**1U fibre splice box for 19-inch racks**

**Who and why**
- Installers end a 24-fibre OM3 cable in the rack, fuse it to pigtails and patch from the front.
- Racks are full, so there is equipment directly above and below.

**What it must do**
- 12 LC duplex ports at the front, 0.3 dB loss at most each, with 20 mm for fingers between neighbours.
- Hold 24 splices in 2.5 mm protectors.
- Open from the front aisle without tools, with under 30 N. The splices come clear of the casing, and nothing drops out when it is opened.

**What it must fit**
- 19-inch rack, 1U: 482.6 mm wide, 44.45 mm high at most; M6 holes 465.1 x 31.75 mm apart; 450 mm clear between posts.
- Depth 330 mm at most, with dust caps and cable fittings.
- Front position adjustable over at least 35 mm.
- Cable glands M20 x 1.5 and M25 x 1.5, at either rear side.
- Stored fibre never bent below 30 mm radius (the fibre's own limit).

**Loads and surroundings**
- 30 N from a hand on the splice area while open.
- 20 N push at any port.
- 100 N pull on the cable, none of it reaching a splice.
- 3.5 kg at most: one person holds it while driving the rack screws.
- Dry indoor rooms; no sealing needed. Metal parts can be earthed.

**Business**
- 4,000 a year.
- Factory cost €90 at most, with ports and pigtails; tooling €60,000 at most.

The designer's answer:

**Getting at splices in a full rack**

The full rack settles the layout. A fixed box with a lifting lid is cheapest, but its lid would open into the box above. So the splices, the ports and the cable entry all ride on one drawer, and only the incoming cable, its earth lead and the patch cords flex when it moves.

Ball-bearing slides would run well, but a pair costs perhaps €8, nearly a tenth of the whole cost aim. I let the drawer's pan slide on ledges folded from the housing's sides. The pan is 432.8 mm wide between sides 434 apart, which leaves 0.6 mm a side. The loaded drawer weighs about 1.5 kg. At full stroke its overhang raises the contact forces to about 50 N in all, and at a friction of 0.3 that asks for 15 N, inside the 30 N limit.

Twelve splices fit a cassette of 156 x 92 mm, so I need two. Side by side they leave (432.8 − 312) / 2 = 60 mm at each end, which is just the width of one fibre turn at 30 mm radius and nothing more. Stacked on a centre stud, they leave room for the pigtails to loop on the pan. Turning them lengthwise would add 64 mm of depth. The box already measures 306 mm from the front of its rack ears to the glands when set fully back, so that would break the 330 mm limit.

The stack sits 127 mm behind the panel, and its rear edge is at 173 mm. A stroke of 178 mm brings it 5 mm clear of the housing.

**Letting the drawer hang out, but not fall out**

Two barbs lanced under the pan reach 0.9 mm down and catch behind the ledges, which are widened over their first 8 mm. Raising the panel about 4 mm frees them, which lets the drawer in but would also let it fall. So a folded keeper stands on the pan at the left and reaches 9 mm behind the housing's lock tab, with 1 mm to spare when the barbs catch. The tab is 19 mm high, and no lift clears it. A 30 N pull bends the keeper's 14 mm wide root at 30 x 11 / (14 x 1.5² / 6) = 63 MPa, or about 90 with the twist. One hand nut holds it, 28 mm clear of the housing at full stroke. With nut and keeper off, the whole drawer comes out forward by hand.

When open, the drawer rests on the ledges' front ends, and a lanced guide over each side holds its rear down. A 30 N hand on the cassettes acts 51 mm ahead of that support and gives 1.5 N·m; the weight of the overhanging part adds about 1.2. With sides 6.5 mm high the pan's section has a second moment of about 177 mm⁴, so 2.7 N·m x 5.9 mm / 177 mm⁴ gives 90 MPa, against at least 140 MPa yield for DC01. So wide and thin a pan will not share the load fully, so this needs a test.

Shut, the drawer is held by a quarter-turn stud at each end of the panel. Ordinary screws would need a tool. Each stud's one-sided hook passes a hole in a housing tab, then swings outward and catches 1.7 mm behind its rim. A cam slope draws the panel tight. An upright wing means open and a level wing locked. A dished plastic retainer takes up the play and clicks at both ends of the turn, so no metal spring is needed. The wings are also the pulls.

**Ports and fibre**

I buy the adapters complete, with zirconia sleeves. Holding 0.3 dB depends on a 1.25 mm bore around ground ferrules, which is a connector maker's work. The ports stand one above the other, so each body is only 9.3 mm wide. At 35 mm pitch the gap between bodies is 25.7 mm. A much larger pitch would run the end adapters into the lock heads.

In each cassette the fibre coils round two bows of 30.2 mm radius. One degree of draft takes 0.14 mm off at the top and leaves 30.06. Each of two splice holders has three slots, two protectors deep: 2 x 2 x 3 x 2 = 24 places. All slots lie outside the bows, so the splices stay straight beside the coil.

**Cable and earth**

The drawer's rear wall has an open slot for the M25 gland and a hole for the M20 on the left. On the right, a round opening for each is closed by a knock-out. A gland grips only the jacket, so the cable's strength yarn runs on to a steel strap on the pan, in line with each gland. The pull then goes into the plane of the pan and not into the glass.

A lead that comes in with the cable earths the drawer at an M4 screw in the rear wall. The panel is bonded through its screws. Paint would cut it off, so their seats and threads are masked before coating; the housing is bonded to its brackets through toothed screws.

**Sheet steel without dies**

Housing, drawer and panel are 1.0 mm DC01. Before cut-outs they weigh about 1.04, 0.96 and 0.28 kg. At 1.5 mm they would add 1.1 kg and break the mass limit. At 4,000 a year, and with the tooling sum needed for moulds, press dies have no place: these three are turret-punched, folded on a brake and powder-coated. The turret also forms the barbs, tapped collars and knock-outs. In return, clearances must allow for 0.08 mm of paint on every face. The 0.8 mm floor is laser-cut and spot-welded under the ledges with an 11 mm lap.

The brackets and the keeper are 1.5 mm, laser-cut and folded. Half the box's weight, 16 N, hangs up to 147 mm behind the rack face and pulls the lower rack screw with 16 x 147 / 31.75 = 74 N. Over the lower half of the ear's fold that is about 118 MPa; 1.0 mm sheet would see about 265 and yield. Slots in the legs give 43 mm of adjustment.

The tooling money goes into five moulds: cassette, lid and splice holder in ABS, stud in glass-filled polyamide, retainer in acetal. Adapters, caps, pigtails, glands, fibre clips, clinch parts and screws are bought.

**Putting it together**

Clinch nuts go into the housing, then the floor is welded on and the shell coated. The panel takes its adapters, studs and retainers. It is screwed to the drawer's tabs and, from below, to its pan. The drawer then gets glands, earth screw, straps, clips and pigtails, followed by cassettes, holders, lid and hand nut. Caps go on the ports. The drawer goes in from the front, over its stops, the keeper goes on under its own hand nut, and the brackets are screwed on last.

**Against the brief**

- Ports and splices: met, 12 duplex and 24.
- Port loss: to be tested on mated plugs.
- Finger room: met between adapters, 25.7 mm for the 20 asked. Beside the end ports a lock head stands only 3 mm away, but its wing ends short of the adapter's face.
- Opening from the front without tools: met. To reach the lower cassette in a full rack with the box set fully back, the drawer has to be taken out.
- Splices clear of the casing: met, by 5 mm. With the box set fully back, equipment above still covers the last 27 mm of the cassettes. The buyer has yet to say whether that will do; if not, the drawer needs at least 27 mm more stroke.
- Nothing drops out: met. The 0.9 mm barbs alone would let go if the panel is lifted, and 1.5 kg of drawer could then fall on whoever opens it. The keeper holds however the panel is lifted, but it must be put back whenever the drawer has been out.
- Opening under 30 N: to be tested, 15 N estimated. Pulled by one stud alone, so wide a drawer can rack.
- Rack fit: met, 482.6 wide, 43.6 high of 44.45 allowed, and 445.2 over the bracket screws, between posts 450 apart.
- Depth: met, 294 mm, or 306 set fully back, of 330 allowed.
- Adjustment: met, 43 mm where 35 will do.
- Glands at either side: met, with 20.5 and 25.5 mm openings on both.
- Fibre radius: not shown in the cassettes. The 30.06 mm at the tightest bow edge leaves 0.06 mm for moulding tolerance, so the bows must grow before the mould is cut. On the pan nothing enforces it; there is room for bends of 32 mm, which the installer has to lay, so fixed bend guides are needed there.
- 30 N hand load: to be tested, 90 MPa estimated. The panel is a worse place to lean: 30 N there acts 178 mm ahead of the support and would take the same section to about 218 MPa, past yield. That stays open, and calls for higher sides on the pan.
- 20 N port push: met with the drawer shut; to be tested with it open, 135 MPa estimated. With the drawer shut, the housing backs the panel, and the panel's bottom flange alone would carry it at 20 x 418 / 4 / 150 = 14 MPa. With the drawer open, a push at an end adapter's upper port acts 20 mm above the foot of one of the drawer's 12 mm wide front tabs, and would bend it alone at 20 x 20 / (12 x 1² / 6) = 200 MPa, past yield. So two M3 screws tie the panel's bottom flange to the pan. About 25 mm of the flange, bent over the 24 mm to its screw, then shares the push with the tab, bent over 5.5 mm. The tab keeps (24 / 25) / (24 / 25 + 5.5 / 12) = 0.68 of it, or about 135 MPa. That is only just below the 140 MPa yield, and the flange's share is an estimate, so this needs a test.
- 100 N cable pull: to be tested, since it depends on the yarn's grip.
- Mass: met, about 3.2 kg (2.9 of it sheet steel), or 3.3 with paint, under the 3.5 limit.
- Earthing: provided, to be tested. Drawer and housing have separate paths, and the housing's depends on good contact between bracket and rack, so the painted ears need bare seats at the rack screws.
- Dry indoor rooms: met, with steel painted or zinc-plated except at masked contacts.
- Cost and tooling: not costed; quotes must be set against €90 and €60,000 before release. Plain ledges, die-free sheet work and bought adapters serve them.

With all play against it, a lock's catch falls to an estimated 0.85 mm, so I will check that on the first coated sets.

design.py (build123d, millimetres) builds the pieces and their assembly, and ends with product, the parts list, where each made piece names the folder of its shop programs. Its other words: bodies: what moves as one, the first standing still; joins: how the copies of a body hold; joints: a tree, each at 0 in the pose drawn; after: joints that move first; holds_by: the pair that keeps a setting, or hand, or load; flexible: thin and springy; stops: copies that meet at the end of a range; cables: drawn only; order: each copy with the way it comes from, and how far; show: about six seconds of the product at work; stands: false if it is held, hung or bolted down; mounted: what a wall, door or bench holds; comes_out: pulls right out; limbs: a latch, tab or flap that bends as part of its piece; yearly: how many are made in a year; spec: the ratings, loads, sizes and flows of such a product; turn: leaves its place by turning; tools: tool points with their payload. Part 1 of 2:

FILE: design.py
from math import cos, radians, sin, tan

from build123d import *


SIDES = (-1, 1)
T, BEND_R = 1.0, 1.0  # sheet of housing, drawer and panel, and its inside radius
CORNER_R, RELIEF_W = 2, 1.5
CLINCH = {3: (4.2, 6.3, 1.5), 4: (5.4, 7.9, 2)}  # thread: hole in the sheet, body, height
COLLAR_H = 1.1  # tapped collars, drawn from the sheet
LOW = (Align.CENTER, Align.CENTER, Align.MIN)

# Rack brackets: 19 inch, 1U, to IEC 60297
RACK_W, RACK_H = 482.6, 43.6
RACK_PITCH, RACK_SLOT = (465.1, 31.75), (10, 7)
BRACKET_T, BRACKET_R = 1.5, 1.5
LEG_L, LEG_H, LEG_STEP = 127, 35.5, 31
LEG_SLOT_W, LEG_SLOTS = 4.5, ((11, 55), (69, 121))
LEG_SCREWS = ((23, 28.5), (80, 16))  # y, z

# Housing
BOX_W, BOX_D, BOX_TOP = 436, 243, 41.8
NOTCH_X, NOTCH_D, LIP_ANGLE, LIP_D = 203, 8, 8, 7
TAB_Y, TAB_Z, TAB_ROOT = 3, (14.5, 33.5), 5.5
TAB_HOLE, TAB_HOLE_X, TAB_HOLE_Z = 8.2, 208.5, 21.5
NOTCH_Z = TAB_Z[1] + NOTCH_D - TAB_ROOT
LEDGE_W, FLOOR_T, FLOOR_FRONT = 13, 0.8, 33  # the shut panel meets the lip and the ledges' ends
STOP_W, STOP_D = 20, 8  # the ledges are wider at the mouth, and stop the drawer there
GUIDE_Y, GUIDE_Z, GUIDE_W, GUIDE_L = 54, 9.6, 16, 3  # lanced guides that hold the drawer's sides down

# Drawer: y from the back of the panel, z from its underside
PULLED, DRAWER_Z = 155, 2
PAN_W, PAN_D, PAN_SIDE_H, PAN_SIDE_FRONT = 432.8, 243, 6.5, 7.5
# Two barbs under the pan ride in over the stops and catch behind them; lifting the drawer's front frees them, and then the keeper holds it
BARB_X, BARB_Y, BARB_W, BARB_L, BARB_ANGLE = 201, 186, 6, 7, 7.5
PAN_TAB_X, PAN_TAB_W, PAN_TAB_H, PAN_TAB_CHAMFER = 208, 12, 12, 2.5
ARM_X, HEM_X, HEM_Y, HEM_R, HEM_L = 200, 195, 14.5, 0.5, 5
PAN_HOLE, PAN_HOLE_X, PAN_HOLES_Y = 4, 201, (24, 31, 38, 172, 198)
BRIDGE_L, BRIDGE_W, BRIDGE_H = 16, 4, 2.5
BRIDGES = ((178, 102, 90), (178, 198, 90), (103, 195, 0))  # x, y, angle
SHEAR_H = 0.6  # pegs that key the lower cassette
WALL_W, WALL_H, WALL_GAP = 402, 37, 3  # the rear wall passes between the lock tabs and under the lip
ENTRY_Z, ENTRIES = 19, {20: 118.5, 25: 171}  # gland's thread: x on both sides
ENTRY_PLAY, KNOCK_H = 0.5, 0.6  # the left entries are open, the right ones shut by half-sheared knock-outs
TIE_HOLE, TIE_PITCH, TIE_COUNT = 4.5, (10, 8), (10, 2)
EARTH_X, EARTH_D = -75, 4  # earth screw on a bare pad of the rear wall
STRAP_Y, STRAP_SCREW, STRAP_PITCH = 215, 3, 18  # a yarn clamp's place on the pan, in line with each entry
STRAP_L, STRAP_W, STRAP_T, STRAP_HOLE = 28, 10, 2.5, 4.3
# The keeper's upright stands behind the housing's left lock tab at full stroke, however the drawer is lifted
KEEPER_STUD, KEEPER_STUD_L, KEEPER_PEG_Y = (-194, 140), 10, 170
KEEPER_X, KEEPER_W, KEEPER_H, KEEPER_FRONT, KEEPER_Y = -200, 24, 21, 130, 183

# Front panel
PANEL_W, PANEL_TOP_D = 435, 9.5
SILL_X, SILL_Z, SILL_D = 197, 0.8, 30  # the bottom flange runs on under the pan's hem, and bears there when the panel is pulled
SILL_SCREWS, SILL_SCREW_Y = (-180, 180), 24  # they tie the flange to the pan, so that a push at a port doesn't bend the tabs alone
PORTS, PORT_PITCH, PORT_Z = 12, 35, 20
CUTOUT, FLANGE_PITCH, FLANGE_SCREW_HOLE = (9.7, 13.4), 18, 2.4  # SC simplex footprint
LOCK_X, LOCK_Z, LOCK_HOLE = 209, 23, 7.5
SCREW_Z, SCREW_HOLE, SINK_D, SINK_HEAD = 9, 3.6, 5.1, 5.5

# Turn locks, both fitted. Wing upright is open; a quarter turn outward, from stop to stop, cams the hook behind the housing's tab
HEAD_D, HEAD_H, WING_T, WING_H = 17, 1.6, 2.6, 10
SHANK_D, SHANK_L, LOCK_TURN = 7, 3.7, 90
KEY_W, KEY_REACH, KEYWAY_R, KEYWAY_BACK = 2, 4.9, 5.2, 1.05  # the stud's key runs in a quadrant of the panel, under the head
NECK_D, HOOK_REACH, HOOK_L = 4, 5, 9  # the neck lies close behind the retainer
HOOK_PLAY, CAM_H, CAM_ANGLE = 0.2, 0.5, 58  # four coats of paint take up 0.3, so that the cam draws the panel tight
RETAINER_D, RETAINER_T, RETAINER_SLIT, RETAINER_SLOT = 17, 0.8, (12, 1), (7.4, 4.4)
RETAINER_DISH, RETAINER_LAND, RETAINER_SET = 0.9, 2, 0.15  # the panel's paint doubles the set
DRIVER_W, DRIVER_H = 0.9, 0.45  # a rib under the stud's crossbar, which lies in the retainer's slit
PIP_R, PIP_D, PIP_H, PIP_HOLE = 7.3, (1.6, 0.6), 0.35, 1.8  # the retainer's pips click into the panel at both ends of the turn

# LC duplex adapter to IEC 61754-20, bought tested and capped: z from the optical plane, x toward the latch; all keyways face right
BODY, BODY_X, HALF_L, BODY_DRAFT = (9.3, 13), 1.3, 14.5, 0.5
FLANGE_L, FLANGE_T, FLANGE_CHAMFER, PILOT_D = 22, 1.8, 1.2, 1.5
LC_PITCH, LC_PORT, LC_CATCH, LC_FRAME, LC_FERRULE = 6.25, 4.69, 9.9, 4.47, 1.249
TAP_D, TAP_L = 1.8, 5  # the screws that hold it, which form their thread in both flanges
EAR_WAY, LEVER_WAY = (3.9, 4.42), (5, 2.5)  # reach from the axis, width
WINDOW_X, WINDOW_L, WINDOW_FROM, WINDOW_W = 3.8, 3, 1.1, 1.1
CLIP_SEAT, CLIP_SEAT_Z = (0.3, 1.4, 3), 7
BASE_T = 0.9  # a plug can go 0.4 past its latched place
BOSS_D, BOSS_H, BOSS_BORE, BOSS_MOUTH, BOSS_LEAD, BOSS_CHAMFER = 2.9, 4.3, 1.7, 1.35, 0.25, 0.15
SLEEVE_D, SLEEVE_BORE, SLEEVE_L, SEAT_L = 1.62, 1.25, 6.8, 3.5
CAP_Z, CAP_SQUARE, CAP_PLUG_L, CAP_L = 2.5, 4.5, 10.5, 19
CAP_RING, CAP_RING_Z, CAP_RING_L, CAP_LEAD = 4.78, 3, 2, 0.5  # the ring is squeezed in the port
CAP_HOLLOW, CAP_HOLLOW_L = 2.85, 9  # the nose seals on the sleeve's boss
CAP_STEM, CAP_RIM, CAP_FLARE, CAP_BORE = 3.5, 5.4, 2.5, 1.8
PLUG_L = 32.7

# Splice cassettes
STACK_Y, STUD_D, STUD_PITCH, STUD_HOLE = 127, 5, 0.8, 5.5
CAS_L, CAS_W, CAS_H, CAS_WALL, DRAFT, ROOT_R = 156, 92, 9.5, 1.4, 1, 0.4
CAS_END_W, CAS_BULGE, CAS_END_WALL = 82, (46, 53), 35
CAS_NOTCH_H, CAS_NOTCHES, CAS_WIDE_NOTCH = 3, ((20, 5.5), (59.5, 3.2), (65.5, 3.2)), (72.5, 6)  # x, width
CAS_HOLE, CAS_HOLE_Z, CAS_HOLES_X, CAS_HOLES_Y = 2.4, 5, (5, 15, 30, 40), (-5.5, 5.5)
BOW_R, BOW_X, BOW_ARC, CAS_BOSS = 30.2, 33, 200, 9  # the coil runs round a bow at each end
FINGER_X, FINGER_W, FINGER_L = 35, 6, 13
BOW_TAB_L, BOW_TAB_W, BOW_TAB_ANGLE = 7.5, 4, 45  # tabs that stand out from the bows, over the coil
BOW_TAB_ROOT, SHUT_OFF = 0.5, 3  # their windows begin within the bow's wall, and lean where the mould's halves meet
PEG_X, PEG_D, PEG_HOLE, PEG_POST = 73, 2.4, 3, 5
LID_T = 1.2
TONGUE_W, TONGUE_T, TONGUE_L, TONGUE_PIP, TONGUE_NOTCH = 4, 1, 6, (2.2, 1, 0.4), 2.6  # the lid clicks into the end walls' holes
HOLDER_L, HOLDER_W, HOLDER_H, HOLDER_BASE, HOLDER_PLAY = 30, 22, 6, 1.2, 0.1
HOLDER_Y = CAS_W / 2 - CAS_WALL - HOLDER_PLAY - HOLDER_W / 2  # against the long wall, so that all slots lie outside the bows
SLOTS, SPLICE_PITCH, RIB_T = 3, 3.8, 1.1  # each slot takes two shrink protectors of 2.5, one on the other
CLAW_W, CLAW_PITCH, CLAW_H, CLAW_WINDOW, COMB_DRAFT = 5, 20, 5.8, 1.3, 0.6  # sprung claws hold them down
CLAW_NOSE, CLAW_NOSE_Z, CLAW_LEAD = 0.6, 4.45, (1.1, 0.55)
CATCH_W, CATCH_T, CATCH_BARB, CATCH_H = 6, 1.1, 0.5, 7.8
NUT_D, NUT_H, NUT_COLLAR, NUT_KNURL = 20, 5, (10, 1), 40

# Fibre clips (x, y, heading of the bundle) and pigtails
FIBRE_D, FIBRE_R, FIBRE_Y = 0.9, 32, 198  # the rest of each 2 m pigtail, stripped to 0.25, lies coiled in its cassette and is left off
CLIPS = ((-113, 155, 100), (-150, 180, 60), (0, FIBRE_Y, 0), (130, 190, -25))
CLIP_FOOT, CLIP_RING_Z = 19, 13
GATHER_X = ((-150, -156), (-94, -122))  # each cassette's bundle runs back between these
SLACK_X, SLACK = 112, (((178, 2), (84, -2.5), (44, 0.5)), ((150, 2), (106, -1.5), (40, 0.2)))  # the loops' reach, front and radius: first fibre, step
COLOURS = ("#c82828", "#2e9450", "#2850b4", "#e6cd32", "#f0f0f0", "#8c8c8c", "#784628", "#7846aa", "#50cdc8", "#1e1e1e", "#f08228", "#f0aabe")

PORT_XS = [(i - (PORTS - 1) / 2) * PORT_PITCH for i in range(PORTS)]
STRAP_HOLES = [s * x + u * STRAP_PITCH / 2 for s in SIDES for x in ENTRIES.values() for u in SIDES]
GLANDS = {20: (24, 27, 24), 25: (29, 31, 30)}  # thread: across flats, length outside, lock nut across flats
GLAND_THREAD_L, GLAND_NUT_H = 9, 3.5


def folded(*points, t=T, r=BEND_R):
    """The section of a bent sheet, from the corners of its middle line."""
    with BuildSketch() as section:
        with BuildLine():
            FilletPolyline(*points, radius=r + t / 2)
        trace(line_width=t)
    return section.sketch


def make_housing():
    x, top, low, ledge = BOX_W / 2 - T / 2, BOX_TOP - T / 2, FLOOR_T + T / 2, BOX_W / 2 - STOP_W
    with BuildPart() as housing:
        with BuildSketch(Plane.XZ):
            add(folded((-ledge, low), (-x, low), (-x, top), (x, top), (x, low), (ledge, low)))
        extrude(amount=-BOX_D)
        with Locations((0, STOP_D, FLOOR_T)):
            Box(BOX_W - 2 * LEDGE_W, BOX_D, T, align=(Align.CENTER, Align.MIN, Align.MIN), mode=Mode.SUBTRACT)
        # The front is cut back beside the lip, which leads the panel's flange in
        with BuildSketch(Plane.YZ):
            relief = TAB_Z[0] - RELIEF_W
            Polygon((0, relief), (TAB_ROOT, relief), (TAB_ROOT, TAB_Z[1]), (NOTCH_D, NOTCH_Z), (NOTCH_D, RACK_H), (0, RACK_H), align=None)
        extrude(amount=BOX_W, both=True, mode=Mode.SUBTRACT)
        with BuildSketch(Plane.YZ):
            add(folded((NOTCH_D, top), (LIP_D, top), (LIP_D * (1 - cos(radians(LIP_ANGLE))), top - LIP_D * sin(radians(LIP_ANGLE)))))
        extrude(amount=NOTCH_X, both=True)
        for s in SIDES:
            # Lock tab
            with BuildSketch(Plane.XY.offset(TAB_Z[0])):
                add(folded((s * x, TAB_ROOT), (s * x, TAB_Y + T / 2), (s * NOTCH_X, TAB_Y + T / 2)))
            extrude(amount=TAB_Z[1] - TAB_Z[0], dir=(0, 0, 1))
            tip = housing.edges().filter_by(Axis.Y).filter_by_position(Axis.X, s * NOTCH_X - T, s * NOTCH_X + T)
            fillet(tip.filter_by_position(Axis.Z, TAB_Z[0] - T, TAB_Z[1] + T), CORNER_R)
            with Locations(Plane.XZ.offset(-TAB_Y) * Pos(s * TAB_HOLE_X, TAB_HOLE_Z)):
                Hole(TAB_HOLE / 2, 2 * T)
            with Locations(*[Plane.YZ.offset(s * x) * Pos(y, z) for y, z in LEG_SCREWS]):
                Hole(CLINCH[4][0] / 2, T)
            # The guide leaves a window, and stands inward from its lower edge
            with Locations((s * x, GUIDE_Y, GUIDE_Z + GUIDE_L / 2)):
                Box(T, GUIDE_W, GUIDE_L, mode=Mode.SUBTRACT)
            with Locations((s * (x - GUIDE_L / 2 + T / 4), GUIDE_Y, GUIDE_Z)):
                Box(GUIDE_L + T / 2, GUIDE_W, T)
    return housing.part


def make_floor():
    with BuildPart() as floor:
        with BuildSketch():
            with Locations((0, (FLOOR_FRONT + BOX_D) / 2)):
                RectangleRounded(BOX_W - 2 * (T + BEND_R), BOX_D - FLOOR_FRONT, CORNER_R)
        extrude(amount=FLOOR_T)
    return floor.part


def make_right_bracket():
    """Its origin lies on the housing's side, in the plane of the ear's face."""
    t, ear = BRACKET_T, (RACK_W - BOX_W) / 2
    with BuildPart() as bracket:
        with BuildSketch():
            add(folded((ear, t / 2), (t / 2, t / 2), (t / 2, LEG_L), t=t, r=BRACKET_R))
        extrude(amount=RACK_H)
        with Locations((0, LEG_STEP, LEG_H)):
            Box(t, LEG_L, RACK_H, align=Align.MIN, mode=Mode.SUBTRACT)
        fillet(bracket.edges().filter_by(Axis.X).filter_by_position(Axis.Y, LEG_STEP, LEG_L) + bracket.edges().filter_by(Axis.Y).group_by(Axis.X)[-1], CORNER_R)
        with BuildSketch(Plane.XZ):
            with Locations(((RACK_PITCH[0] - BOX_W) / 2, RACK_H / 2)), GridLocations(0, RACK_PITCH[1], 1, 2):
                SlotOverall(*RACK_SLOT)
        extrude(amount=-t, mode=Mode.SUBTRACT)
        with BuildSketch(Plane.YZ):
            for (front, back), (_, z) in zip(LEG_SLOTS, LEG_SCREWS):
                with Locations(((front + back) / 2, z)):
                    SlotCenterToCenter(back - front, LEG_SLOT_W)
        extrude(amount=t, mode=Mode.SUBTRACT)
    return bracket.part


def make_left_bracket():
    return mirror(make_right_bracket(), Plane.YZ)


def tie_bridge():
    half, top = BRIDGE_L / 2, BRIDGE_L / 2 - BRIDGE_H
    arch = [(-half, 0), (-top, BRIDGE_H), (top, BRIDGE_H), (half, 0)]
    with BuildPart() as bridge:
        with BuildSketch(Plane.XZ):
            Polygon(*arch, *[(x, z + T) for x, z in reversed(arch)], align=None)
        extrude(amount=BRIDGE_W / 2, both=True)
    return bridge.part


def make_drawer():
    x, rear, bridge = PAN_W / 2 - T / 2, Plane.XZ.offset(-PAN_D), tie_bridge()
    with BuildPart() as drawer:
        # Pan with low sides, and the arms that reach the panel
        with BuildSketch(Plane.XZ.offset(-PAN_SIDE_FRONT)):
            add(folded((-x, PAN_SIDE_H), (-x, T / 2), (x, T / 2), (x, PAN_SIDE_H)))
        extrude(amount=PAN_SIDE_FRONT + WALL_GAP - PAN_D)
        fillet(drawer.edges().filter_by(Axis.X).group_by(Axis.Z)[-1], CORNER_R)
        Box(2 * ARM_X, 2 * (HEM_Y + T), T, align=LOW, mode=Mode.SUBTRACT)
        # Hemmed front edge
        with BuildSketch(Plane.YZ):
            with BuildLine():
                low = Line((HEM_Y + T, T / 2), (HEM_Y, T / 2))
                fold = JernArc(low @ 1, low % 1, HEM_R + T / 2, -180)
                PolarLine(fold @ 1, HEM_L, 0)
            trace(line_width=T)
        extrude(amount=HEM_X, both=True)
        # Tabs for the panel
        for s in SIDES:
            with BuildSketch(Plane.YZ.offset(s * PAN_TAB_X)):
                add(folded((PAN_SIDE_FRONT, T / 2), (T / 2, T / 2), (T / 2, PAN_TAB_H)))
            extrude(amount=PAN_TAB_W / 2, both=True)
        chamfer(drawer.edges().filter_by(Axis.Y).group_by(Axis.Z)[-1], PAN_TAB_CHAMFER)
        with Locations(*[Plane.XZ * Pos(s * LOCK_X, SCREW_Z - DRAWER_Z) for s in SIDES]):
            Hole(CLINCH[3][0] / 2, 2 * T)
        # Rear wall, with the cable entries and the earth screw's collar
        with BuildSketch(Plane.YZ):
            add(folded((PAN_D - WALL_GAP, T / 2), (PAN_D - T / 2, T / 2), (PAN_D - T / 2, WALL_H)))
        extrude(amount=WALL_W / 2, both=True)
        fillet(drawer.edges().filter_by(Axis.Y).group_by(Axis.Z)[-1], CORNER_R)
        with BuildSketch(rear):
            with Locations((-ENTRIES[25], WALL_H)):
                SlotCenterToCenter(2 * (WALL_H - ENTRY_Z), 25 + ENTRY_PLAY, rotation=90)
            with Locations((-ENTRIES[20], ENTRY_Z)):
                Circle((20 + ENTRY_PLAY) / 2)
            with Locations((0, ENTRY_Z)), GridLocations(*TIE_PITCH, *TIE_COUNT):
                Circle(TIE_HOLE / 2)
        extrude(amount=T, mode=Mode.SUBTRACT)
        for d, u in ENTRIES.items():
            with Locations(rear * Pos(u, ENTRY_Z)):
                Cylinder((d + ENTRY_PLAY) / 2, T + KNOCK_H, align=LOW)
                Cylinder((d + ENTRY_PLAY) / 2, KNOCK_H, align=LOW, mode=Mode.SUBTRACT)
        for d, places in ((EARTH_D, [rear * Pos(EARTH_X, ENTRY_Z)]), (STRAP_SCREW, [*[(u, STRAP_Y) for u in STRAP_HOLES], *[(u, SILL_SCREW_Y) for u in SILL_SCREWS]])):
            with Locations(*places):
                Cylinder((d + T) / 2, T + COLLAR_H, align=LOW)
                Cylinder(d / 2, T + COLLAR_H, align=LOW, mode=Mode.SUBTRACT)
        # Barbs, lanced downward
        with Locations(*[(s * BARB_X, BARB_Y + BARB_L, T / 2) for s in SIDES]):
            for angle, mode in ((0, Mode.SUBTRACT), (BARB_ANGLE, Mode.ADD)):
                Box(BARB_W, BARB_L, T, rotation=(angle, 0, 0), align=(Align.CENTER, Align.MAX, Align.CENTER), mode=mode)
        # Holes, tie bridges and pegs in the pan
        with Locations(*[(s * PAN_HOLE_X, y) for s in SIDES for y in PAN_HOLES_Y]):
            Hole(PAN_HOLE / 2, 2 * T)
        with Locations(KEEPER_STUD):
            Hole(STUD_D / 2, 2 * T)
        with Locations((KEEPER_STUD[0], KEEPER_PEG_Y)):
            Hole(PEG_HOLE / 2, 2 * T)
        with Locations(*[Pos(s * u, v) * Rot(0, 0, angle) for s in SIDES for u, v, angle in BRIDGES]):
            Box(BRIDGE_L, BRIDGE_W, T, align=LOW, mode=Mode.SUBTRACT)
            add(bridge)
        with Locations((0, STACK_Y)):
            Hole(STUD_D / 2, 2 * T)
            with GridLocations(2 * PEG_X, 0, 2, 1):
                Cylinder(PEG_D / 2, T + SHEAR_H, align=LOW)
                Cylinder(PEG_D / 2, SHEAR_H, align=LOW, mode=Mode.SUBTRACT)
    return drawer.part


def keyway():
    """The corners of the quadrant in which a stud's key turns, about its axis; the third is rounded."""
    return [(-KEYWAY_BACK, -KEYWAY_BACK), (KEYWAY_R, -KEYWAY_BACK), (KEYWAY_R, KEYWAY_R), (-KEYWAY_BACK, KEYWAY_R)]


def make_front_panel():
    """Its back lies at y = 0."""
    top, sill, root = RACK_H - T / 2, SILL_Z + T / 2, SILL_Z + T + BEND_R + T
    with BuildSketch() as quadrant:
        Polygon(*keyway(), align=None)
        fillet(quadrant.vertices().sort_by_distance(keyway()[2])[0], KEYWAY_R)
    with BuildPart() as panel:
        with BuildSketch(Plane.YZ):
            add(folded((-T / 2, 0), (-T / 2, top), (PANEL_TOP_D - T, top)))
        extrude(amount=PANEL_W / 2, both=True)
        fillet(panel.edges().filter_by(Axis.Z).group_by(Axis.Y)[-1] + panel.edges().filter_by(Axis.Y).group_by(Axis.Z)[0], CORNER_R)
        # Bottom flange, between two reliefs
        Box(2 * (SILL_X + RELIEF_W), 2 * T, root, align=LOW, mode=Mode.SUBTRACT)
        with BuildSketch(Plane.YZ):
            add(folded((-T / 2, root), (-T / 2, sill), (SILL_D - T, sill)))
        extrude(amount=SILL_X, both=True)
        with BuildSketch(Plane.XZ):
            with Locations(*[(x, PORT_Z) for x in PORT_XS]):
                Rectangle(*CUTOUT)
                with GridLocations(0, FLANGE_PITCH, 1, 2):
                    Circle(FLANGE_SCREW_HOLE / 2)
            with Locations(*[(s * LOCK_X, LOCK_Z) for s in SIDES]):
                Circle(LOCK_HOLE / 2)
                with PolarLocations(PIP_R, 4, start_angle=45):
                    Circle(PIP_HOLE / 2)
            with Locations(Pos(-LOCK_X, LOCK_Z), Pos(LOCK_X, LOCK_Z) * Rot(0, 0, LOCK_TURN)):
                add(quadrant.sketch)
        extrude(amount=T, mode=Mode.SUBTRACT)
        with Locations(*[Plane.XZ.offset(T) * Pos(s * LOCK_X, SCREW_Z) for s in SIDES], *[Pos(x, SILL_SCREW_Y, SILL_Z) * Rot(180, 0, 0) for x in SILL_SCREWS]):
            CounterSinkHole(SCREW_HOLE / 2, SINK_D / 2, 2 * T, 90)
    return panel.part

def make_strain_relief():  # clamps the cable's strength yarn to the pan
    with BuildPart() as strap:
        with BuildSketch():
            RectangleRounded(STRAP_L, STRAP_W, CORNER_R)
            with GridLocations(STRAP_PITCH, 0, 2, 1):
                Circle(STRAP_HOLE / 2, mode=Mode.SUBTRACT)
        extrude(amount=STRAP_T)
    return strap.part


def make_keeper():
    """x and y as in the drawer, z from the top of its pan."""
    t, upright = BRACKET_T, KEEPER_Y + BRACKET_T / 2
    with BuildPart() as keeper:
        with BuildSketch(Plane.YZ.offset(KEEPER_X)):
            add(folded((KEEPER_FRONT, t / 2), (upright, t / 2), (upright, KEEPER_H), t=t, r=BRACKET_R))
        extrude(amount=KEEPER_W / 2, both=True)
        # The foot is narrower, and lifts off past the tab
        with Locations((1 - NOTCH_X, KEEPER_Y + 2 * t, 0)):
            Box(KEEPER_W, KEEPER_Y - KEEPER_FRONT + 4 * t, 5, align=(Align.MAX, Align.MAX, Align.MIN), mode=Mode.SUBTRACT)
        fillet(keeper.edges().filter_by(Axis.Y).group_by(Axis.Z)[-1] + keeper.edges().filter_by(Axis.Z).group_by(Axis.Y)[0], CORNER_R)
        with Locations(KEEPER_STUD):
            Hole(STUD_HOLE / 2, 2 * t)
        # Half-sheared peg, which keeps it from turning
        with Locations((KEEPER_STUD[0], KEEPER_PEG_Y, -SHEAR_H)):
            Cylinder(PEG_D / 2, t, align=LOW)
        with Locations((KEEPER_STUD[0], KEEPER_PEG_Y, t - SHEAR_H)):
            Cylinder(PEG_D / 2, SHEAR_H, align=LOW, mode=Mode.SUBTRACT)
    return keeper.part


def make_lock_stud():
    """The head bears at z = 0. The hook points to -y, and passes the tab's off-centre hole only so."""
    head, shank, neck = HEAD_D / 2, SHANK_D / 2, NECK_D / 2
    bar, hook = T + RETAINER_DISH + RETAINER_T - RETAINER_SET, 2 * T + TAB_Y + HOOK_PLAY + CAM_H
    with BuildPart() as stud:
        with BuildSketch(Plane.XZ):
            Polygon((0, HEAD_H + 0.3), (0, -hook), (neck, -hook), (neck, -T), (shank, -T), (shank, 0), (KEYWAY_R + 1, 0), (head, 0.3), (head, HEAD_H), align=None)
        revolve(axis=Axis.Z)
        with BuildSketch(Plane.XY.offset(HEAD_H / 2)):
            SlotOverall(HEAD_D - 0.4, WING_T, rotation=90)
        extrude(amount=WING_H - HEAD_H / 2)
        fillet(stud.edges().group_by(Axis.Z)[-1], 0.8)
        Box(KEY_W, KEY_REACH, T, align=(Align.CENTER, Align.MIN, Align.MAX))
        # Crossbar, which bears on the retainer and takes it round
        with BuildSketch(Plane.XY.offset(-bar)):
            SlotOverall(SHANK_D, NECK_D, rotation=90)
        extrude(amount=bar - SHANK_L)
        with Locations((0, 0, -bar)):
            Box(DRIVER_W, SHANK_D - 0.2, DRIVER_H, align=LOW)
        # Hook, with a cam slope round its back
        with BuildSketch(Plane.XY.offset(-hook)) as section:
            with Locations((0, (neck - HOOK_REACH) / 2)):
                SlotOverall(HOOK_REACH + neck, NECK_D, rotation=90)
        extrude(amount=-HOOK_L, taper=4)
        extrude(section.sketch, amount=CAM_H, taper=CAM_ANGLE)
        fillet(stud.edges().group_by(Axis.Z)[0], 1.2)
    return stud.part

def make_retainer():
    """A dished spring. Its slot passes the stud's hook and crossbar freely; pressed flat and given a quarter turn, it stays under the crossbar."""
    underside = [(RETAINER_SLOT[1] / 2, RETAINER_DISH), (RETAINER_D / 2 - RETAINER_LAND, 0), (RETAINER_D / 2, 0)]
    with BuildPart() as retainer:
        with BuildSketch(Plane.XZ):
            Polygon(*underside, *[(r, z + RETAINER_T) for r, z in reversed(underside)], align=None)
        revolve(axis=Axis.Z)
        with BuildSketch():
            SlotOverall(*RETAINER_SLOT)
            for angle in (0, 90):
                SlotOverall(*RETAINER_SLIT, rotation=angle)
        extrude(amount=RETAINER_DISH + RETAINER_T, mode=Mode.SUBTRACT)
        with PolarLocations(PIP_R, 2, start_angle=45):
            Cone(PIP_D[1] / 2, PIP_D[0] / 2, PIP_H, align=(Align.CENTER, Align.CENTER, Align.MAX))
    return retainer.part


def latch_windows():
    """y and width of the three windows whose edges are the ports' catches."""
    outer = LC_PITCH / 2 + WINDOW_FROM + WINDOW_W / 2
    return (-outer, WINDOW_W), (0, LC_PITCH - 2 * WINDOW_FROM), (outer, WINDOW_W)


def make_adapter_half():
    """Two of these, face to face over two sleeves, are one bought adapter."""
    with BuildPart() as half:
        with BuildSketch() as flange:
            with Locations((BODY_X, 0)):
                Rectangle(BODY[0], FLANGE_L)
                chamfer(flange.vertices(), FLANGE_CHAMFER)
                with GridLocations(0, FLANGE_PITCH, 1, 2):
                    Circle(PILOT_D / 2, mode=Mode.SUBTRACT)
        extrude(amount=FLANGE_T)
        with BuildSketch(Plane.XY.offset(FLANGE_T)):
            with Locations((BODY_X, 0)):
                Rectangle(*BODY)
        extrude(amount=HALF_L - FLANGE_T, taper=BODY_DRAFT)
        # Ports, with the ways for each plug's latch; past the windows the ears' way ends, and shoulders guide the plug's frame
        for size, align, floor in (((LC_PORT, LC_PORT), Align.CENTER, BASE_T), (EAR_WAY, Align.MIN, LC_CATCH - WINDOW_L), (LEVER_WAY, Align.MIN, BASE_T)):
            with BuildSketch(Plane.XY.offset(HALF_L)):
                with GridLocations(0, LC_PITCH, 1, 2):
                    Rectangle(*size, align=(align, Align.CENTER))
            extrude(amount=floor - HALF_L, mode=Mode.SUBTRACT)
        for y, w in latch_windows():
            with Locations((WINDOW_X, y, LC_CATCH)):
                Box(BODY[0], w, WINDOW_L, align=(Align.MIN, Align.CENTER, Align.MAX), mode=Mode.SUBTRACT)
        with Locations((BODY_X - BODY[0] / 2, 0, CLIP_SEAT_Z)):
            Box(*CLIP_SEAT, align=(Align.MIN, Align.CENTER, Align.CENTER), mode=Mode.SUBTRACT)
        # Bosses that keep the sleeves captive
        with GridLocations(0, LC_PITCH, 1, 2):
            Cylinder(BOSS_D / 2, BOSS_H, align=LOW)
            Cylinder(BOSS_BORE / 2, SEAT_L, align=LOW, mode=Mode.SUBTRACT)
            Cylinder(BOSS_MOUTH / 2, BOSS_H, align=LOW, mode=Mode.SUBTRACT)
        for d, lead in ((BOSS_MOUTH, BOSS_LEAD), (BOSS_D, BOSS_CHAMFER)):
            rims = half.edges().filter_by(GeomType.CIRCLE).group_by(Axis.Z)[-1]
            chamfer([e for e in rims if abs(2 * e.radius - d) < 0.01], lead)
    return half.part


def make_dust_cap():
    stem, bore = CAP_STEM / 2, CAP_BORE / 2
    with BuildPart() as cap:
        with BuildSketch():
            RectangleRounded(CAP_SQUARE, CAP_SQUARE, 0.5)
        extrude(amount=CAP_PLUG_L)
        with BuildSketch(Plane.XY.offset(CAP_RING_Z)):
            ring = RectangleRounded(CAP_RING, CAP_RING, 0.6)
        extrude(amount=CAP_RING_L)
        extrude(Pos(0, 0, CAP_RING_Z) * ring.face(), amount=-CAP_LEAD, taper=20)
        with BuildSketch(Plane.XZ):
            Polygon((bore, CAP_PLUG_L), (stem, CAP_PLUG_L), (stem, CAP_L - CAP_FLARE), (CAP_RIM / 2, CAP_L - 0.8), (CAP_RIM / 2, CAP_L),
                    (stem, CAP_L), (bore + 0.1, CAP_L - CAP_FLARE + 0.5), align=None)
        revolve(axis=Axis.Z)
        Cone(CAP_HOLLOW / 2, CAP_HOLLOW / 2 - 0.1, CAP_HOLLOW_L, align=LOW, mode=Mode.SUBTRACT)
        Cone(BOSS_D / 2 + 0.1, BOSS_D / 2 - 0.1, CAP_LEAD, align=LOW, mode=Mode.SUBTRACT)
    return cap.part


def cassette_outline():
    quarter = [(CAS_L / 2, CAS_END_W / 2), (CAS_BULGE[1], CAS_END_W / 2), (CAS_BULGE[0], CAS_W / 2)]
    back = quarter + [(-x, y) for x, y in reversed(quarter)]
    return back + [(-x, -y) for x, y in back]


def bow_tabs():
    """The roots of the bows' four tabs, each with its x outward."""
    return [Rot(0, 0, turn) * Pos(BOW_X, 0) * Rot(0, 0, s * BOW_TAB_ANGLE) * Pos(BOW_R - BOW_TAB_ROOT, 0) for turn in (0, 180) for s in SIDES]


def cassette_windows():
    """The rooms under the fibre fingers, the bows' tabs and the holders' catches, open through the floor."""
    finger_root, catch = CAS_W / 2 - CAS_WALL, HOLDER_W / 2 + HOLDER_PLAY
    with BuildPart() as rooms:
        with BuildSketch():
            with GridLocations(2 * FINGER_X, 2 * finger_root - FINGER_L - 0.2, 2, 2):
                Rectangle(FINGER_W + 1, FINGER_L)
        extrude(amount=CAS_H - CAS_WALL, taper=DRAFT)
        with BuildSketch():
            with Locations(*bow_tabs()):
                Rectangle(BOW_TAB_L + 1, BOW_TAB_W + 1.5, align=(Align.MIN, Align.CENTER))
        extrude(amount=CAS_H - CAS_WALL, taper=SHUT_OFF)
        with BuildSketch():
            with GridLocations(0, 2 * HOLDER_Y, 1, 2), GridLocations(0, 2 * catch - 2, 1, 2):
                Rectangle(CATCH_W + 1, 2.2)
        extrude(amount=CAS_WALL + HOLDER_H + 2 * HOLDER_PLAY, taper=DRAFT)
    return rooms.part


def cassette_notches():
    """The tie notches in the long walls, in plan."""
    with BuildSketch() as notches:
        for x, w in CAS_NOTCHES:
            y = (CAS_W if x < CAS_BULGE[0] else CAS_END_W) / 2
            with GridLocations(2 * x, 2 * y - CAS_WALL, 2, 2):
                Rectangle(w, CAS_WALL + 2)
    return notches.sketch


def holder_catches():
    """Two catches about a holder's middle; the outer one is part of the long wall, and a window leaves each its barb."""
    with BuildPart() as catches:
        with BuildSketch():
            with GridLocations(0, HOLDER_W + 2 * HOLDER_PLAY + CATCH_T - CATCH_BARB, 1, 2):
                Rectangle(CATCH_W, CATCH_T + CATCH_BARB + 0.2)
        extrude(amount=CATCH_H, taper=DRAFT)
        chamfer(catches.edges().filter_by(Axis.X).group_by(Axis.Z)[-1].sort_by(Axis.Y)[1:3], 0.7)
    return catches.part


def make_cassette():
    windows, notches, catches = cassette_windows(), cassette_notches(), holder_catches()
    deck, rise = Plane.XY.offset(CAS_WALL), CAS_H - CAS_WALL
    with BuildPart() as cassette:
        with BuildSketch() as plan:
            Polygon(*cassette_outline(), align=None)
        extrude(amount=CAS_WALL)
        # Walls, with a fibre entry at each corner
        with BuildSketch(deck):
            add(plan.sketch)
            offset(amount=-CAS_WALL, kind=Kind.INTERSECTION, mode=Mode.SUBTRACT)
            entry = (CAS_END_W - CAS_END_WALL) / 2 - CAS_WALL
            with GridLocations(CAS_L, CAS_END_WALL + entry, 2, 2):
                Rectangle(4 * CAS_WALL, entry, mode=Mode.SUBTRACT)
        extrude(amount=rise, taper=DRAFT)
        # Bows that keep the fibre's radius, centre boss, and peg posts tied to the end walls
        with BuildSketch(deck):
            with BuildLine(mode=Mode.PRIVATE) as bow:
                CenterArc((BOW_X, 0), BOW_R - CAS_WALL / 2, -BOW_ARC / 2, BOW_ARC)
            SlotArc(bow.edge(), CAS_WALL)
            mirror(about=Plane.YZ)
            Circle(CAS_BOSS / 2)
        extrude(amount=rise, taper=DRAFT)
        fillet(cassette.edges().filter_by(GeomType.CIRCLE).group_by(Axis.Z)[0], ROOT_R)
        with BuildSketch(deck):
            with GridLocations(2 * PEG_X, 0, 2, 1):
                Circle(PEG_POST / 2)
            # Fingers over the leads to the splices, and tabs that hold the coil down
            with GridLocations(2 * FINGER_X, CAS_W - CAS_WALL - FINGER_L, 2, 2):
                Rectangle(FINGER_W, FINGER_L)
            with Locations(*bow_tabs()):
                Rectangle(BOW_TAB_L, BOW_TAB_W, align=(Align.MIN, Align.CENTER))
        extrude(amount=rise, taper=DRAFT)
        with BuildSketch(deck):
            with GridLocations(CAS_L - 3 * CAS_WALL, 0, 2, 1):
                Rectangle(2 * CAS_WALL, CAS_WALL)
        extrude(amount=rise, taper=DRAFT)
        Cone(STUD_HOLE / 2 + 0.15, STUD_HOLE / 2, CAS_H, align=LOW, mode=Mode.SUBTRACT)
        with GridLocations(2 * PEG_X, 0, 2, 1):
            Cylinder(PEG_D / 2, CAS_H + LID_T, align=LOW)
            Cone(PEG_HOLE / 2, PEG_HOLE / 2 - 0.15, rise, align=LOW, mode=Mode.SUBTRACT)
        # Catches and end ribs for two splice holders
        with Locations(*[(0, s * HOLDER_Y, CAS_WALL) for s in SIDES]):
            add(catches)
        with Locations((0, 0, CAS_WALL)), GridLocations(HOLDER_L + RIB_T + 2 * HOLDER_PLAY, 2 * HOLDER_Y, 2, 2):
            Box(RIB_T, HOLDER_W / 2, HOLDER_BASE, align=LOW)
        add(windows, mode=Mode.SUBTRACT)
        # Notches and holes in the walls
        with BuildSketch(Plane.XY.offset(CAS_H - CAS_NOTCH_H)):
            add(notches)
            with Locations((CAS_WIDE_NOTCH[0], 0)), GridLocations(0, CAS_END_W, 1, 2):
                Rectangle(CAS_WIDE_NOTCH[1], 4 * CAS_WALL)
        extrude(amount=CAS_NOTCH_H, mode=Mode.SUBTRACT)
        extrude(notches, amount=CAS_NOTCH_H, mode=Mode.SUBTRACT)
        with Locations(*[Pos(u * x, s * CAS_W / 2, CAS_HOLE_Z) * Rot(90, 0, 0) for x in CAS_HOLES_X for u in SIDES for s in SIDES],
                       *[Pos(s * CAS_L / 2, y, CAS_HOLE_Z) * Rot(0, 90, 0) for y in CAS_HOLES_Y for s in SIDES]):
            Cylinder(CAS_HOLE / 2, 3 * CAS_WALL, mode=Mode.SUBTRACT)
    return cassette.part


def lid_pips():
    """Where the lid's two pips stand on their tongues, pointing into holes of the end walls."""
    return [Rot(0, 0, turn) * Pos(CAS_L / 2 - CAS_WALL, CAS_HOLES_Y[1], CAS_HOLE_Z - CAS_H) for turn in (0, 180)]


def make_lid():
    foot, tip, high = TONGUE_PIP
    with BuildPart() as lid:
        with BuildSketch():
            Polygon(*cassette_outline(), align=None)
            Circle(STUD_HOLE / 2, mode=Mode.SUBTRACT)
            with GridLocations(2 * PEG_X, 0, 2, 1):
                Circle(PEG_HOLE / 2, mode=Mode.SUBTRACT)
        extrude(amount=LID_T)
        # Tongues, and a notch over each pip for the mould's steel
        with Locations(*lid_pips()):
            with Locations((0, 0, CAS_H - CAS_HOLE_Z)):
                Box(TONGUE_T, TONGUE_W, TONGUE_L, align=(Align.MAX, Align.CENTER, Align.MAX))
                Box(CAS_WALL, TONGUE_NOTCH, LID_T, align=(Align.MIN, Align.CENTER, Align.MIN), mode=Mode.SUBTRACT)
            Cone(foot / 2, tip / 2, high, rotation=(0, 90, 0), align=LOW)
    return lid.part


def claws():
    """The root of each claw in plan, at its face toward the slot."""
    return [(s * CLAW_PITCH / 2, HOLDER_W / 2 - i * SPLICE_PITCH) for s in SIDES for i in range(1, SLOTS + 1)]


def holder_windows():
    """The rooms under the claws' noses, open through the base."""
    with BuildPart() as rooms:
        with BuildSketch():
            with Locations(*claws()):
                Rectangle(CLAW_W + 0.5, CLAW_WINDOW, align=(Align.CENTER, Align.MIN))
        extrude(amount=HOLDER_BASE + CLAW_NOSE_Z, taper=COMB_DRAFT)
    return rooms.part


def make_splice_holder():
    """The slots lie toward +y, and the coil passes over the free part of the base. A protector snaps under the noses of two claws."""
    deck, windows = Plane.XY.offset(HOLDER_BASE), holder_windows()
    with BuildPart() as claw:
        with BuildSketch(deck):
            with Locations((0, (CLAW_NOSE - RIB_T) / 2)):
                Rectangle(CLAW_W, RIB_T + CLAW_NOSE)
        extrude(amount=CLAW_H, taper=COMB_DRAFT)
        front = claw.faces().sort_by(Axis.Y)[-1]
        chamfer(front.edges().sort_by(Axis.Z)[-1], *CLAW_LEAD, reference=front)
    with BuildPart() as holder:
        Box(HOLDER_L, HOLDER_W, HOLDER_BASE, align=LOW)
        with BuildSketch(deck):
            with GridLocations(0, HOLDER_W - RIB_T, 1, 2):
                Rectangle(HOLDER_L, RIB_T)
        extrude(amount=HOLDER_H - HOLDER_BASE, taper=COMB_DRAFT)
        with Locations(*claws()):
            add(claw.part)
        add(windows, mode=Mode.SUBTRACT)
    return holder.part


def make_hand_nut():  # knurled nut of the low form, to DIN 467
    collar_d, collar_h = NUT_COLLAR
    with BuildPart() as nut:
        with BuildSketch(Plane.XY.offset(collar_h)):
            Circle(NUT_D / 2)
            with PolarLocations(NUT_D / 2, NUT_KNURL):
                Rectangle(0.5, 0.5, rotation=45, mode=Mode.SUBTRACT)
        extrude(amount=NUT_H - collar_h)
        Cylinder(collar_d / 2, collar_h, align=LOW)
        Hole(STUD_D / 2)
    return nut.part


def make_sleeve():
    with BuildPart() as sleeve:
        Cylinder(SLEEVE_D / 2, SLEEVE_L)
        Hole(SLEEVE_BORE / 2)
        Box(SLEEVE_D, 0.2, SLEEVE_L, align=(Align.MIN, Align.CENTER, Align.CENTER), mode=Mode.SUBTRACT)
    return sleeve.part


def make_lc_plug():
    """LC plug to IEC 61754-20 with its boot, as it lies in a port; the unmated ferrule stands 0.5 past the optical plane."""
    front, face = LC_CATCH - 8.6, LC_FRAME / 2
    with BuildPart() as plug:
        with BuildSketch(Plane.XY.offset(front)):
            RectangleRounded(LC_FRAME, LC_FRAME, 0.4)
        extrude(amount=HALF_L - front)
        Cylinder(3.1 / 2, 5, align=LOW, mode=Mode.SUBTRACT)
        with Locations((0, 0, LC_CATCH - 10.4)):
            Cylinder(LC_FERRULE / 2, 7, align=LOW)
        with BuildSketch(Plane.XZ):
            Polygon((0, HALF_L), (2.2, HALF_L), (2.2, 22.5), (1.25, 28), (1.25, PLUG_L), (0, PLUG_L), align=None)
        revolve(axis=Axis.Z)
        with BuildSketch(Plane.XZ):  # latch
            Polygon((face, 2), (3, 2.5), (4.6, LC_CATCH), (4.9, 17), (4.1, 17), (3.8, LC_CATCH), (face, 3.5), align=None)
        extrude(amount=1.1, both=True)
        with BuildSketch(Plane.XZ):  # its ears
            Polygon((3.2, 7.5), (3.9, 7.5), (4.6, LC_CATCH), (3.8, LC_CATCH), align=None)
        extrude(amount=4.3 / 2, both=True)
    return plug.part


def make_fibre_clip():
    """Twist-lock clip on an adhesive foot; the bundle runs along x."""
    with BuildPart() as clip:
        with BuildSketch():
            RectangleRounded(CLIP_FOOT, CLIP_FOOT, CORNER_R)
        extrude(amount=2)
        Cylinder(1.8, 4.5, align=LOW)
        with BuildSketch(Plane.YZ):
            for s in SIDES:
                with BuildLine(mode=Mode.PRIVATE) as arm:
                    bow = ThreePointArc((0, 4.5), (s * 8, CLIP_RING_Z), (s * 5, 19))
                    Line(bow @ 1, (-s * 4, 28))
                for edge in arm.edges():
                    SlotArc(edge, 1.8)
        extrude(amount=1, both=True)
        with Locations(*[(0, s * 4.5, 28.5) for s in SIDES]):
            Sphere(2.4)
    return clip.part


def make_gland(d):  # body, sealing ring and cap nut as one
    flats, length, _ = GLANDS[d]
    with BuildPart() as gland:
        Cylinder(d / 2, length, align=LOW)
        for z, h in ((0, 5), (9, length - 15)):
            with BuildSketch(Plane.XY.offset(z)):
                RegularPolygon(flats / 2, 6, major_radius=False)
            extrude(amount=h)
        with Locations((0, 0, length - 6)):
            Cone(flats / 2, d / 2 - 1, 6, align=LOW)
        with Locations((0, 0, -GLAND_THREAD_L)):
            Cylinder(d / 2, GLAND_THREAD_L, align=LOW)
        Hole(d / 2 - 4)
    return gland.part


def make_gland_nut(d):
    with BuildPart() as nut:
        with BuildSketch():
            RegularPolygon(GLANDS[d][2] / 2, 6, major_radius=False)
            Circle(d / 2, mode=Mode.SUBTRACT)
        extrude(amount=GLAND_NUT_H)
    return nut.part


def make_screw(d, length, head_d, head_h):
    """Cross-recessed screw, its shank toward -z; countersunk if its head has no height."""
    with BuildPart() as screw:
        with Locations((0, 0, -length)):
            Cylinder(d / 2, length, align=LOW)
        if head_h:
            Cylinder(head_d / 2, head_h, align=LOW)
            fillet(screw.edges().group_by(Axis.Z)[-1], head_h / 2)
        else:
            Cone(d / 2, head_d / 2, (head_d - d) / 2, align=(Align.CENTER, Align.CENTER, Align.MAX))
        with Locations((0, 0, head_h)):
            for angle in (0, 90):
                Box(head_d / 2, d / 5, 0.7 * d, rotation=(0, 0, angle), mode=Mode.SUBTRACT)
    return screw.part


def make_clinch_nut(d):
    shank, body, height = CLINCH[d]
    with BuildPart() as nut:
        Cylinder(body / 2, height, align=LOW)
        with Locations((0, 0, -0.9)):
            Cylinder(shank / 2, 0.9, align=LOW)
        Hole(d / 2)
    return nut.part


def make_stud(length):  # its flush head, which clinches into the pan, is left off
    with BuildPart() as stud:
        Cylinder(STUD_D / 2, length, align=LOW)
        chamfer(stud.edges().group_by(Axis.Z)[-1], 0.6)
    return stud.part

def pigtail(n):
    """Fibre n, from its plug round the pan, through the clips and into its cassette: corners (x, y, z, radius) with arcs between."""
    upper, k = divmod(n, len(COLOURS))
    x, z, boot = PORT_XS[n // 2] - BODY_X, PORT_Z + (0.5 - n % 2) * LC_PITCH, FLANGE_T + PLUG_L
    deck, beside, above = DRAWER_Z + T, k % 4 - 1.5, k // 4
    ring, tray = deck + CLIP_RING_Z - 3 + 3 * upper + above, deck + upper * CAS_H + 3.1 + k // 2 * FIBRE_D
    lane, back, coil = boot + FIBRE_R + 2 + k / 3, FIBRE_Y - beside, BOW_R + (k % 2 + 0.5) * FIBRE_D
    left, behind = GATHER_X[upper]
    if x > left + 2 * FIBRE_R + 5:
        corners = [(x, lane, z, FIBRE_R), (left + beside, lane, ring - 7, FIBRE_R)]
    else:
        corners = [(x, boot + 20, z, FIBRE_R), (left + beside, lane + FIBRE_R, ring - 4, FIBRE_R)]
    reach, front, bow = (start + k * step for start, step in SLACK[upper])
    corners += [(behind + beside, back, ring, FIBRE_R), (SLACK_X, back, ring, FIBRE_R), (reach, back - 0.45 * (reach - SLACK_X), ring, bow), (reach, front, tray, bow),
                (CAS_L / 2 + 4, STACK_Y - coil, tray, FIBRE_R), *[(-BOW_X - coil, STACK_Y + s * coil, tray, coil - 0.3) for s in SIDES]]
    points = [Vector(p[:3]) for p in [(x, boot, z), *corners, (BOW_X, STACK_Y + coil, tray)]]
    ways = [(b - a).normalized() for a, b in zip(points, points[1:])]
    stations = [(points[0], ways[0])]
    for point, corner, into, out in zip(points[1:], corners, ways, ways[1:]):
        lead = corner[3] * tan(radians(into.get_angle(out)) / 2)
        stations += [(point - into * lead, into), (point + out * lead, out)]
    stations.append((points[-1], ways[-1]))
    return {"d": FIBRE_D, "finish": COLOURS[k] + " plastic", "through": [["drawer", p - Vector(0, PULLED, 0), way] for p, way in stations]}


if __name__ == "__main__":
    pan, front = Pos(0, -PULLED, DRAWER_Z), Pos(0, -PULLED, 0)
    forward, backward = Rot(90, 0, 0), Rot(-90, 0, 0)  # z toward the viewer, and away
    adapters = [front * Pos(x - BODY_X, FLANGE_T, PORT_Z) for x in PORT_XS]
    ports = [place * Pos(0, 0, s * LC_PITCH / 2) for place in adapters for s in (1, -1)]
    trays = [pan * Pos(0, STACK_Y, T + level * CAS_H) for level in range(3)]
    wall, strap = pan * Pos(0, PAN_D, ENTRY_Z), make_strain_relief()
    half, sleeve, cap, plug = make_adapter_half(), make_sleeve(), make_dust_cap(), make_lc_plug()
    cassette, holder, clip = make_cassette(), make_splice_holder(), make_fibre_clip()
    lock_stud, retainer, m3_nut, m4_nut = make_lock_stud(), make_retainer(), make_clinch_nut(3), make_clinch_nut(4)
    bracket_screw, strap_screw = make_screw(4, 6, 8, 3.1), make_screw(STRAP_SCREW, 4, 5.6, 2.4)
    adapter_screw, panel_screw = make_screw(TAP_D, TAP_L, 3.6, 1.5), make_screw(3, 8, SINK_HEAD, 0)
    hand_nut, proud = make_hand_nut(), (SINK_HEAD - SINK_D) / 2
    panel_places = [*[Pos(s * LOCK_X, -T - proud, SCREW_Z) * forward for s in SIDES],
                    *[Pos(x, SILL_SCREW_Y, SILL_Z - proud) * Rot(180, 0, 0) for x in SILL_SCREWS]]

    assembly = Compound(children=[
        Location() * make_housing(),  # Housing-1
        Location() * make_floor(),  # Floor-1
        *[Pos(s * (BOX_W / 2 - T), y, z) * Rot(0, -90 * s, 0) * m4_nut for s in SIDES for y, z in LEG_SCREWS],  # Clinch nut M4
        Pos(-BOX_W / 2, 0, 0) * make_left_bracket(),  # Left bracket-1
        Pos(BOX_W / 2, 0, 0) * make_right_bracket(),  # Right bracket-1
        *[Pos(s * (BOX_W / 2 + BRACKET_T), y, z) * Rot(0, 90 * s, 0) * bracket_screw for s in SIDES for y, z in LEG_SCREWS],  # Bracket screw
        pan * make_drawer(),  # Drawer-1
        *[front * Pos(s * LOCK_X, T, SCREW_Z) * backward * m3_nut for s in SIDES],  # Clinch nut M3
        pan * Pos(0, STACK_Y, 0) * make_stud(35),  # Centre stud-1
        pan * Pos(*KEEPER_STUD, 0) * make_stud(KEEPER_STUD_L),  # Keeper stud-1
        pan * Pos(0, 0, T) * make_keeper(),  # Keeper-1
        front * make_front_panel(),  # Front panel-1
        *[front * place * panel_screw for place in panel_places],  # Panel screw
        *[front * Pos(s * LOCK_X, -T, LOCK_Z) * forward * lock_stud for s in SIDES],  # Lock stud
        *[front * Pos(s * LOCK_X, 0, LOCK_Z) * backward * retainer for s in SIDES],  # Retainer
        *[place * way * half for way in (forward, backward) for place in adapters],  # Adapter half
        *[place * forward * sleeve for place in ports],  # Split sleeve
        *[front * Pos(x, -T, PORT_Z + s * FLANGE_PITCH / 2) * forward * adapter_screw for x in PORT_XS for s in SIDES],  # Adapter screw
        *[place * forward * Pos(0, 0, CAP_Z) * cap for place in ports],  # Dust cap
        *[place * backward * plug for place in ports],  # LC plug
        *[place * cassette for place in trays[:2]],  # Cassette
        *[place * Rot(0, 0, turn) * Pos(0, HOLDER_Y, CAS_WALL) * holder for place in trays[:2] for turn in (180, 0)],  # Splice holder
        trays[2] * make_lid(),  # Cassette lid-1
        *[place * hand_nut for place in (trays[2] * Pos(0, 0, LID_T), pan * Pos(*KEEPER_STUD, T + BRACKET_T))],  # Hand nut
        *[pan * Pos(x, y, T) * Rot(0, 0, heading) * clip for x, y, heading in CLIPS],  # Fibre clip
        wall * Pos(-ENTRIES[20], 0, 0) * backward * make_gland(20),  # Gland M20-1
        wall * Pos(-ENTRIES[20], -T, 0) * forward * make_gland_nut(20),  # Gland nut M20-1
        wall * Pos(-ENTRIES[25], 0, 0) * backward * make_gland(25),  # Gland M25-1
        wall * Pos(-ENTRIES[25], -T, 0) * forward * make_gland_nut(25),  # Gland nut M25-1
        *[pan * Pos(-x, STRAP_Y, T) * strap for x in ENTRIES.values()],  # Strain relief
        *[pan * Pos(x, STRAP_Y, T + STRAP_T) * strap_screw for x in STRAP_HOLES if x < 0],  # Relief screw
        wall * Pos(EARTH_X, 0, 0) * backward * bracket_screw,  # Earth screw-1
    ])


def copies(name, last, first=1):
    return [f"{name}-{i}" for i in range(first, last + 1)]


def thread(male, d, pitch, start, end):
    return {"male": male, "d": d, "pitch": pitch, "from": start, "to": end}


GREY, BEIGE, AQUA = "#cdcfce paint", "#e0d2b6 plastic", "#2fa8b4 plastic"
FRONT, BACK, UP, DOWN = [0, -1, 0], [0, 1, 0], [0, 0, 1], [0, 0, -1]
FIBRES, ADAPTER = 2 * PORTS, "LC duplex adapter, OM3, flanged, SC simplex footprint, zirconia sleeves"
SHUT, OPEN = -PULLED, BARB_Y - STOP_D - PULLED
LIFT = 0.85  # degrees by which the drawer's front is raised for the barbs to pass the stops
LOCKS = ((1, "left", -1), (2, "right", 1))
DEPTH = [LEG_SLOTS[1][0] - LEG_SCREWS[1][0], LEG_SLOTS[0][1] - LEG_SCREWS[0][0]]
NUT_OFF, LID_OFF = 21 * 360, 21.5  # each clears the top of the stud
TONGUE_BEND, END_WALL = 4.5, CAS_L / 2 - CAS_WALL
TRAY_LOAD = ["Drawer-1", "Centre stud-1", "Keeper stud-1", "Keeper-1", "Hand nut-2", "Earth screw-1", "Gland M20-1", "Gland M25-1", "Gland nut M20-1", "Gland nut M25-1", *copies("Strain relief", 2),
             *copies("Clinch nut M3", 2), *copies("Cassette", 2), *copies("Splice holder", 4), *copies("Fibre clip", len(CLIPS)), *copies("Relief screw", 4)]
PANEL_LOAD = ["Front panel-1", *copies("Panel screw", 4),
              *[c for name in ("Adapter half", "Split sleeve", "Adapter screw", "Dust cap", "LC plug") for c in copies(name, FIBRES)]]

product = {
    "name": "1U sliding fibre splice box, 12 LC duplex",
    "yearly": 4000,
    "pieces": {
        "Housing": {"folder": "housing", "material": "steel DC01", "finish": GREY},
        "Floor": {"folder": "floor", "material": "steel DC01", "finish": GREY},
        "Left bracket": {"folder": "left_bracket", "material": "steel DC01", "finish": GREY},
        "Right bracket": {"folder": "right_bracket", "material": "steel DC01", "finish": GREY},
        "Drawer": {"folder": "drawer", "material": "steel DC01", "finish": GREY,
                   "threads": [thread(False, EARTH_D, 0.7, [EARTH_X, PAN_D, ENTRY_Z], [EARTH_X, PAN_D - T - COLLAR_H, ENTRY_Z]),
                               *[thread(False, STRAP_SCREW, 0.5, [x, STRAP_Y, 0], [x, STRAP_Y, T + COLLAR_H]) for x in STRAP_HOLES],
                               *[thread(False, STRAP_SCREW, 0.5, [x, SILL_SCREW_Y, 0], [x, SILL_SCREW_Y, T + COLLAR_H]) for x in SILL_SCREWS]]},
        "Front panel": {"folder": "front_panel", "material": "steel DC01", "finish": GREY},
        "Strain relief": {"folder": "strain_relief", "material": "steel DC01", "finish": "zinc steel"},
        "Keeper": {"folder": "keeper", "material": "steel DC01", "finish": "zinc steel"},
        "Lock stud": {"folder": "lock_stud", "material": "PA6-GF30", "finish": "black plastic"},
        "Retainer": {"folder": "retainer", "material": "acetal (POM)", "finish": "black plastic", "flexible": True},
        "Cassette": {"folder": "cassette", "material": "ABS", "finish": BEIGE},
        "Cassette lid": {"folder": "cassette_lid", "material": "ABS", "finish": BEIGE},
        "Splice holder": {"folder": "splice_holder", "material": "ABS", "finish": BEIGE},
        "Adapter half": {"bought": ADAPTER, "material": "PBT-GF30", "finish": AQUA},
        "Dust cap": {"bought": "dust cap for an LC adapter", "material": "LDPE", "finish": "white plastic"},
        "Split sleeve": {"bought": ADAPTER, "material": "ceramic", "finish": "white ceramic", "grams": 0.03},
        "LC plug": {"bought": "LC/UPC pigtail, OM3 50/125, 0.9 buffer, 2 m, with sprung ferrule and latch", "material": "PBT", "finish": AQUA, "grams": 3},
        "Fibre clip": {"bought": "self-adhesive twist-lock cable clip 19 x 19", "material": "PA6", "finish": "#dcd9bc plastic", "grams": 1.2},
        **{f"Gland M{d}": {"bought": f"cable gland M{d} x 1.5, polyamide", "material": "PA6", "finish": "light grey plastic",
                           "threads": [thread(True, d, 1.5, [0, 0, 0], [0, 0, -GLAND_THREAD_L])]} for d in GLANDS},
        **{f"Gland nut M{d}": {"bought": f"thin gland lock nut M{d} x 1.5, nickel-plated brass", "material": "brass", "finish": "nickel",
                               "threads": [thread(False, d, 1.5, [0, 0, 0], [0, 0, GLAND_NUT_H])]} for d in GLANDS},
        "Centre stud": {"bought": "STUD M5x35"},
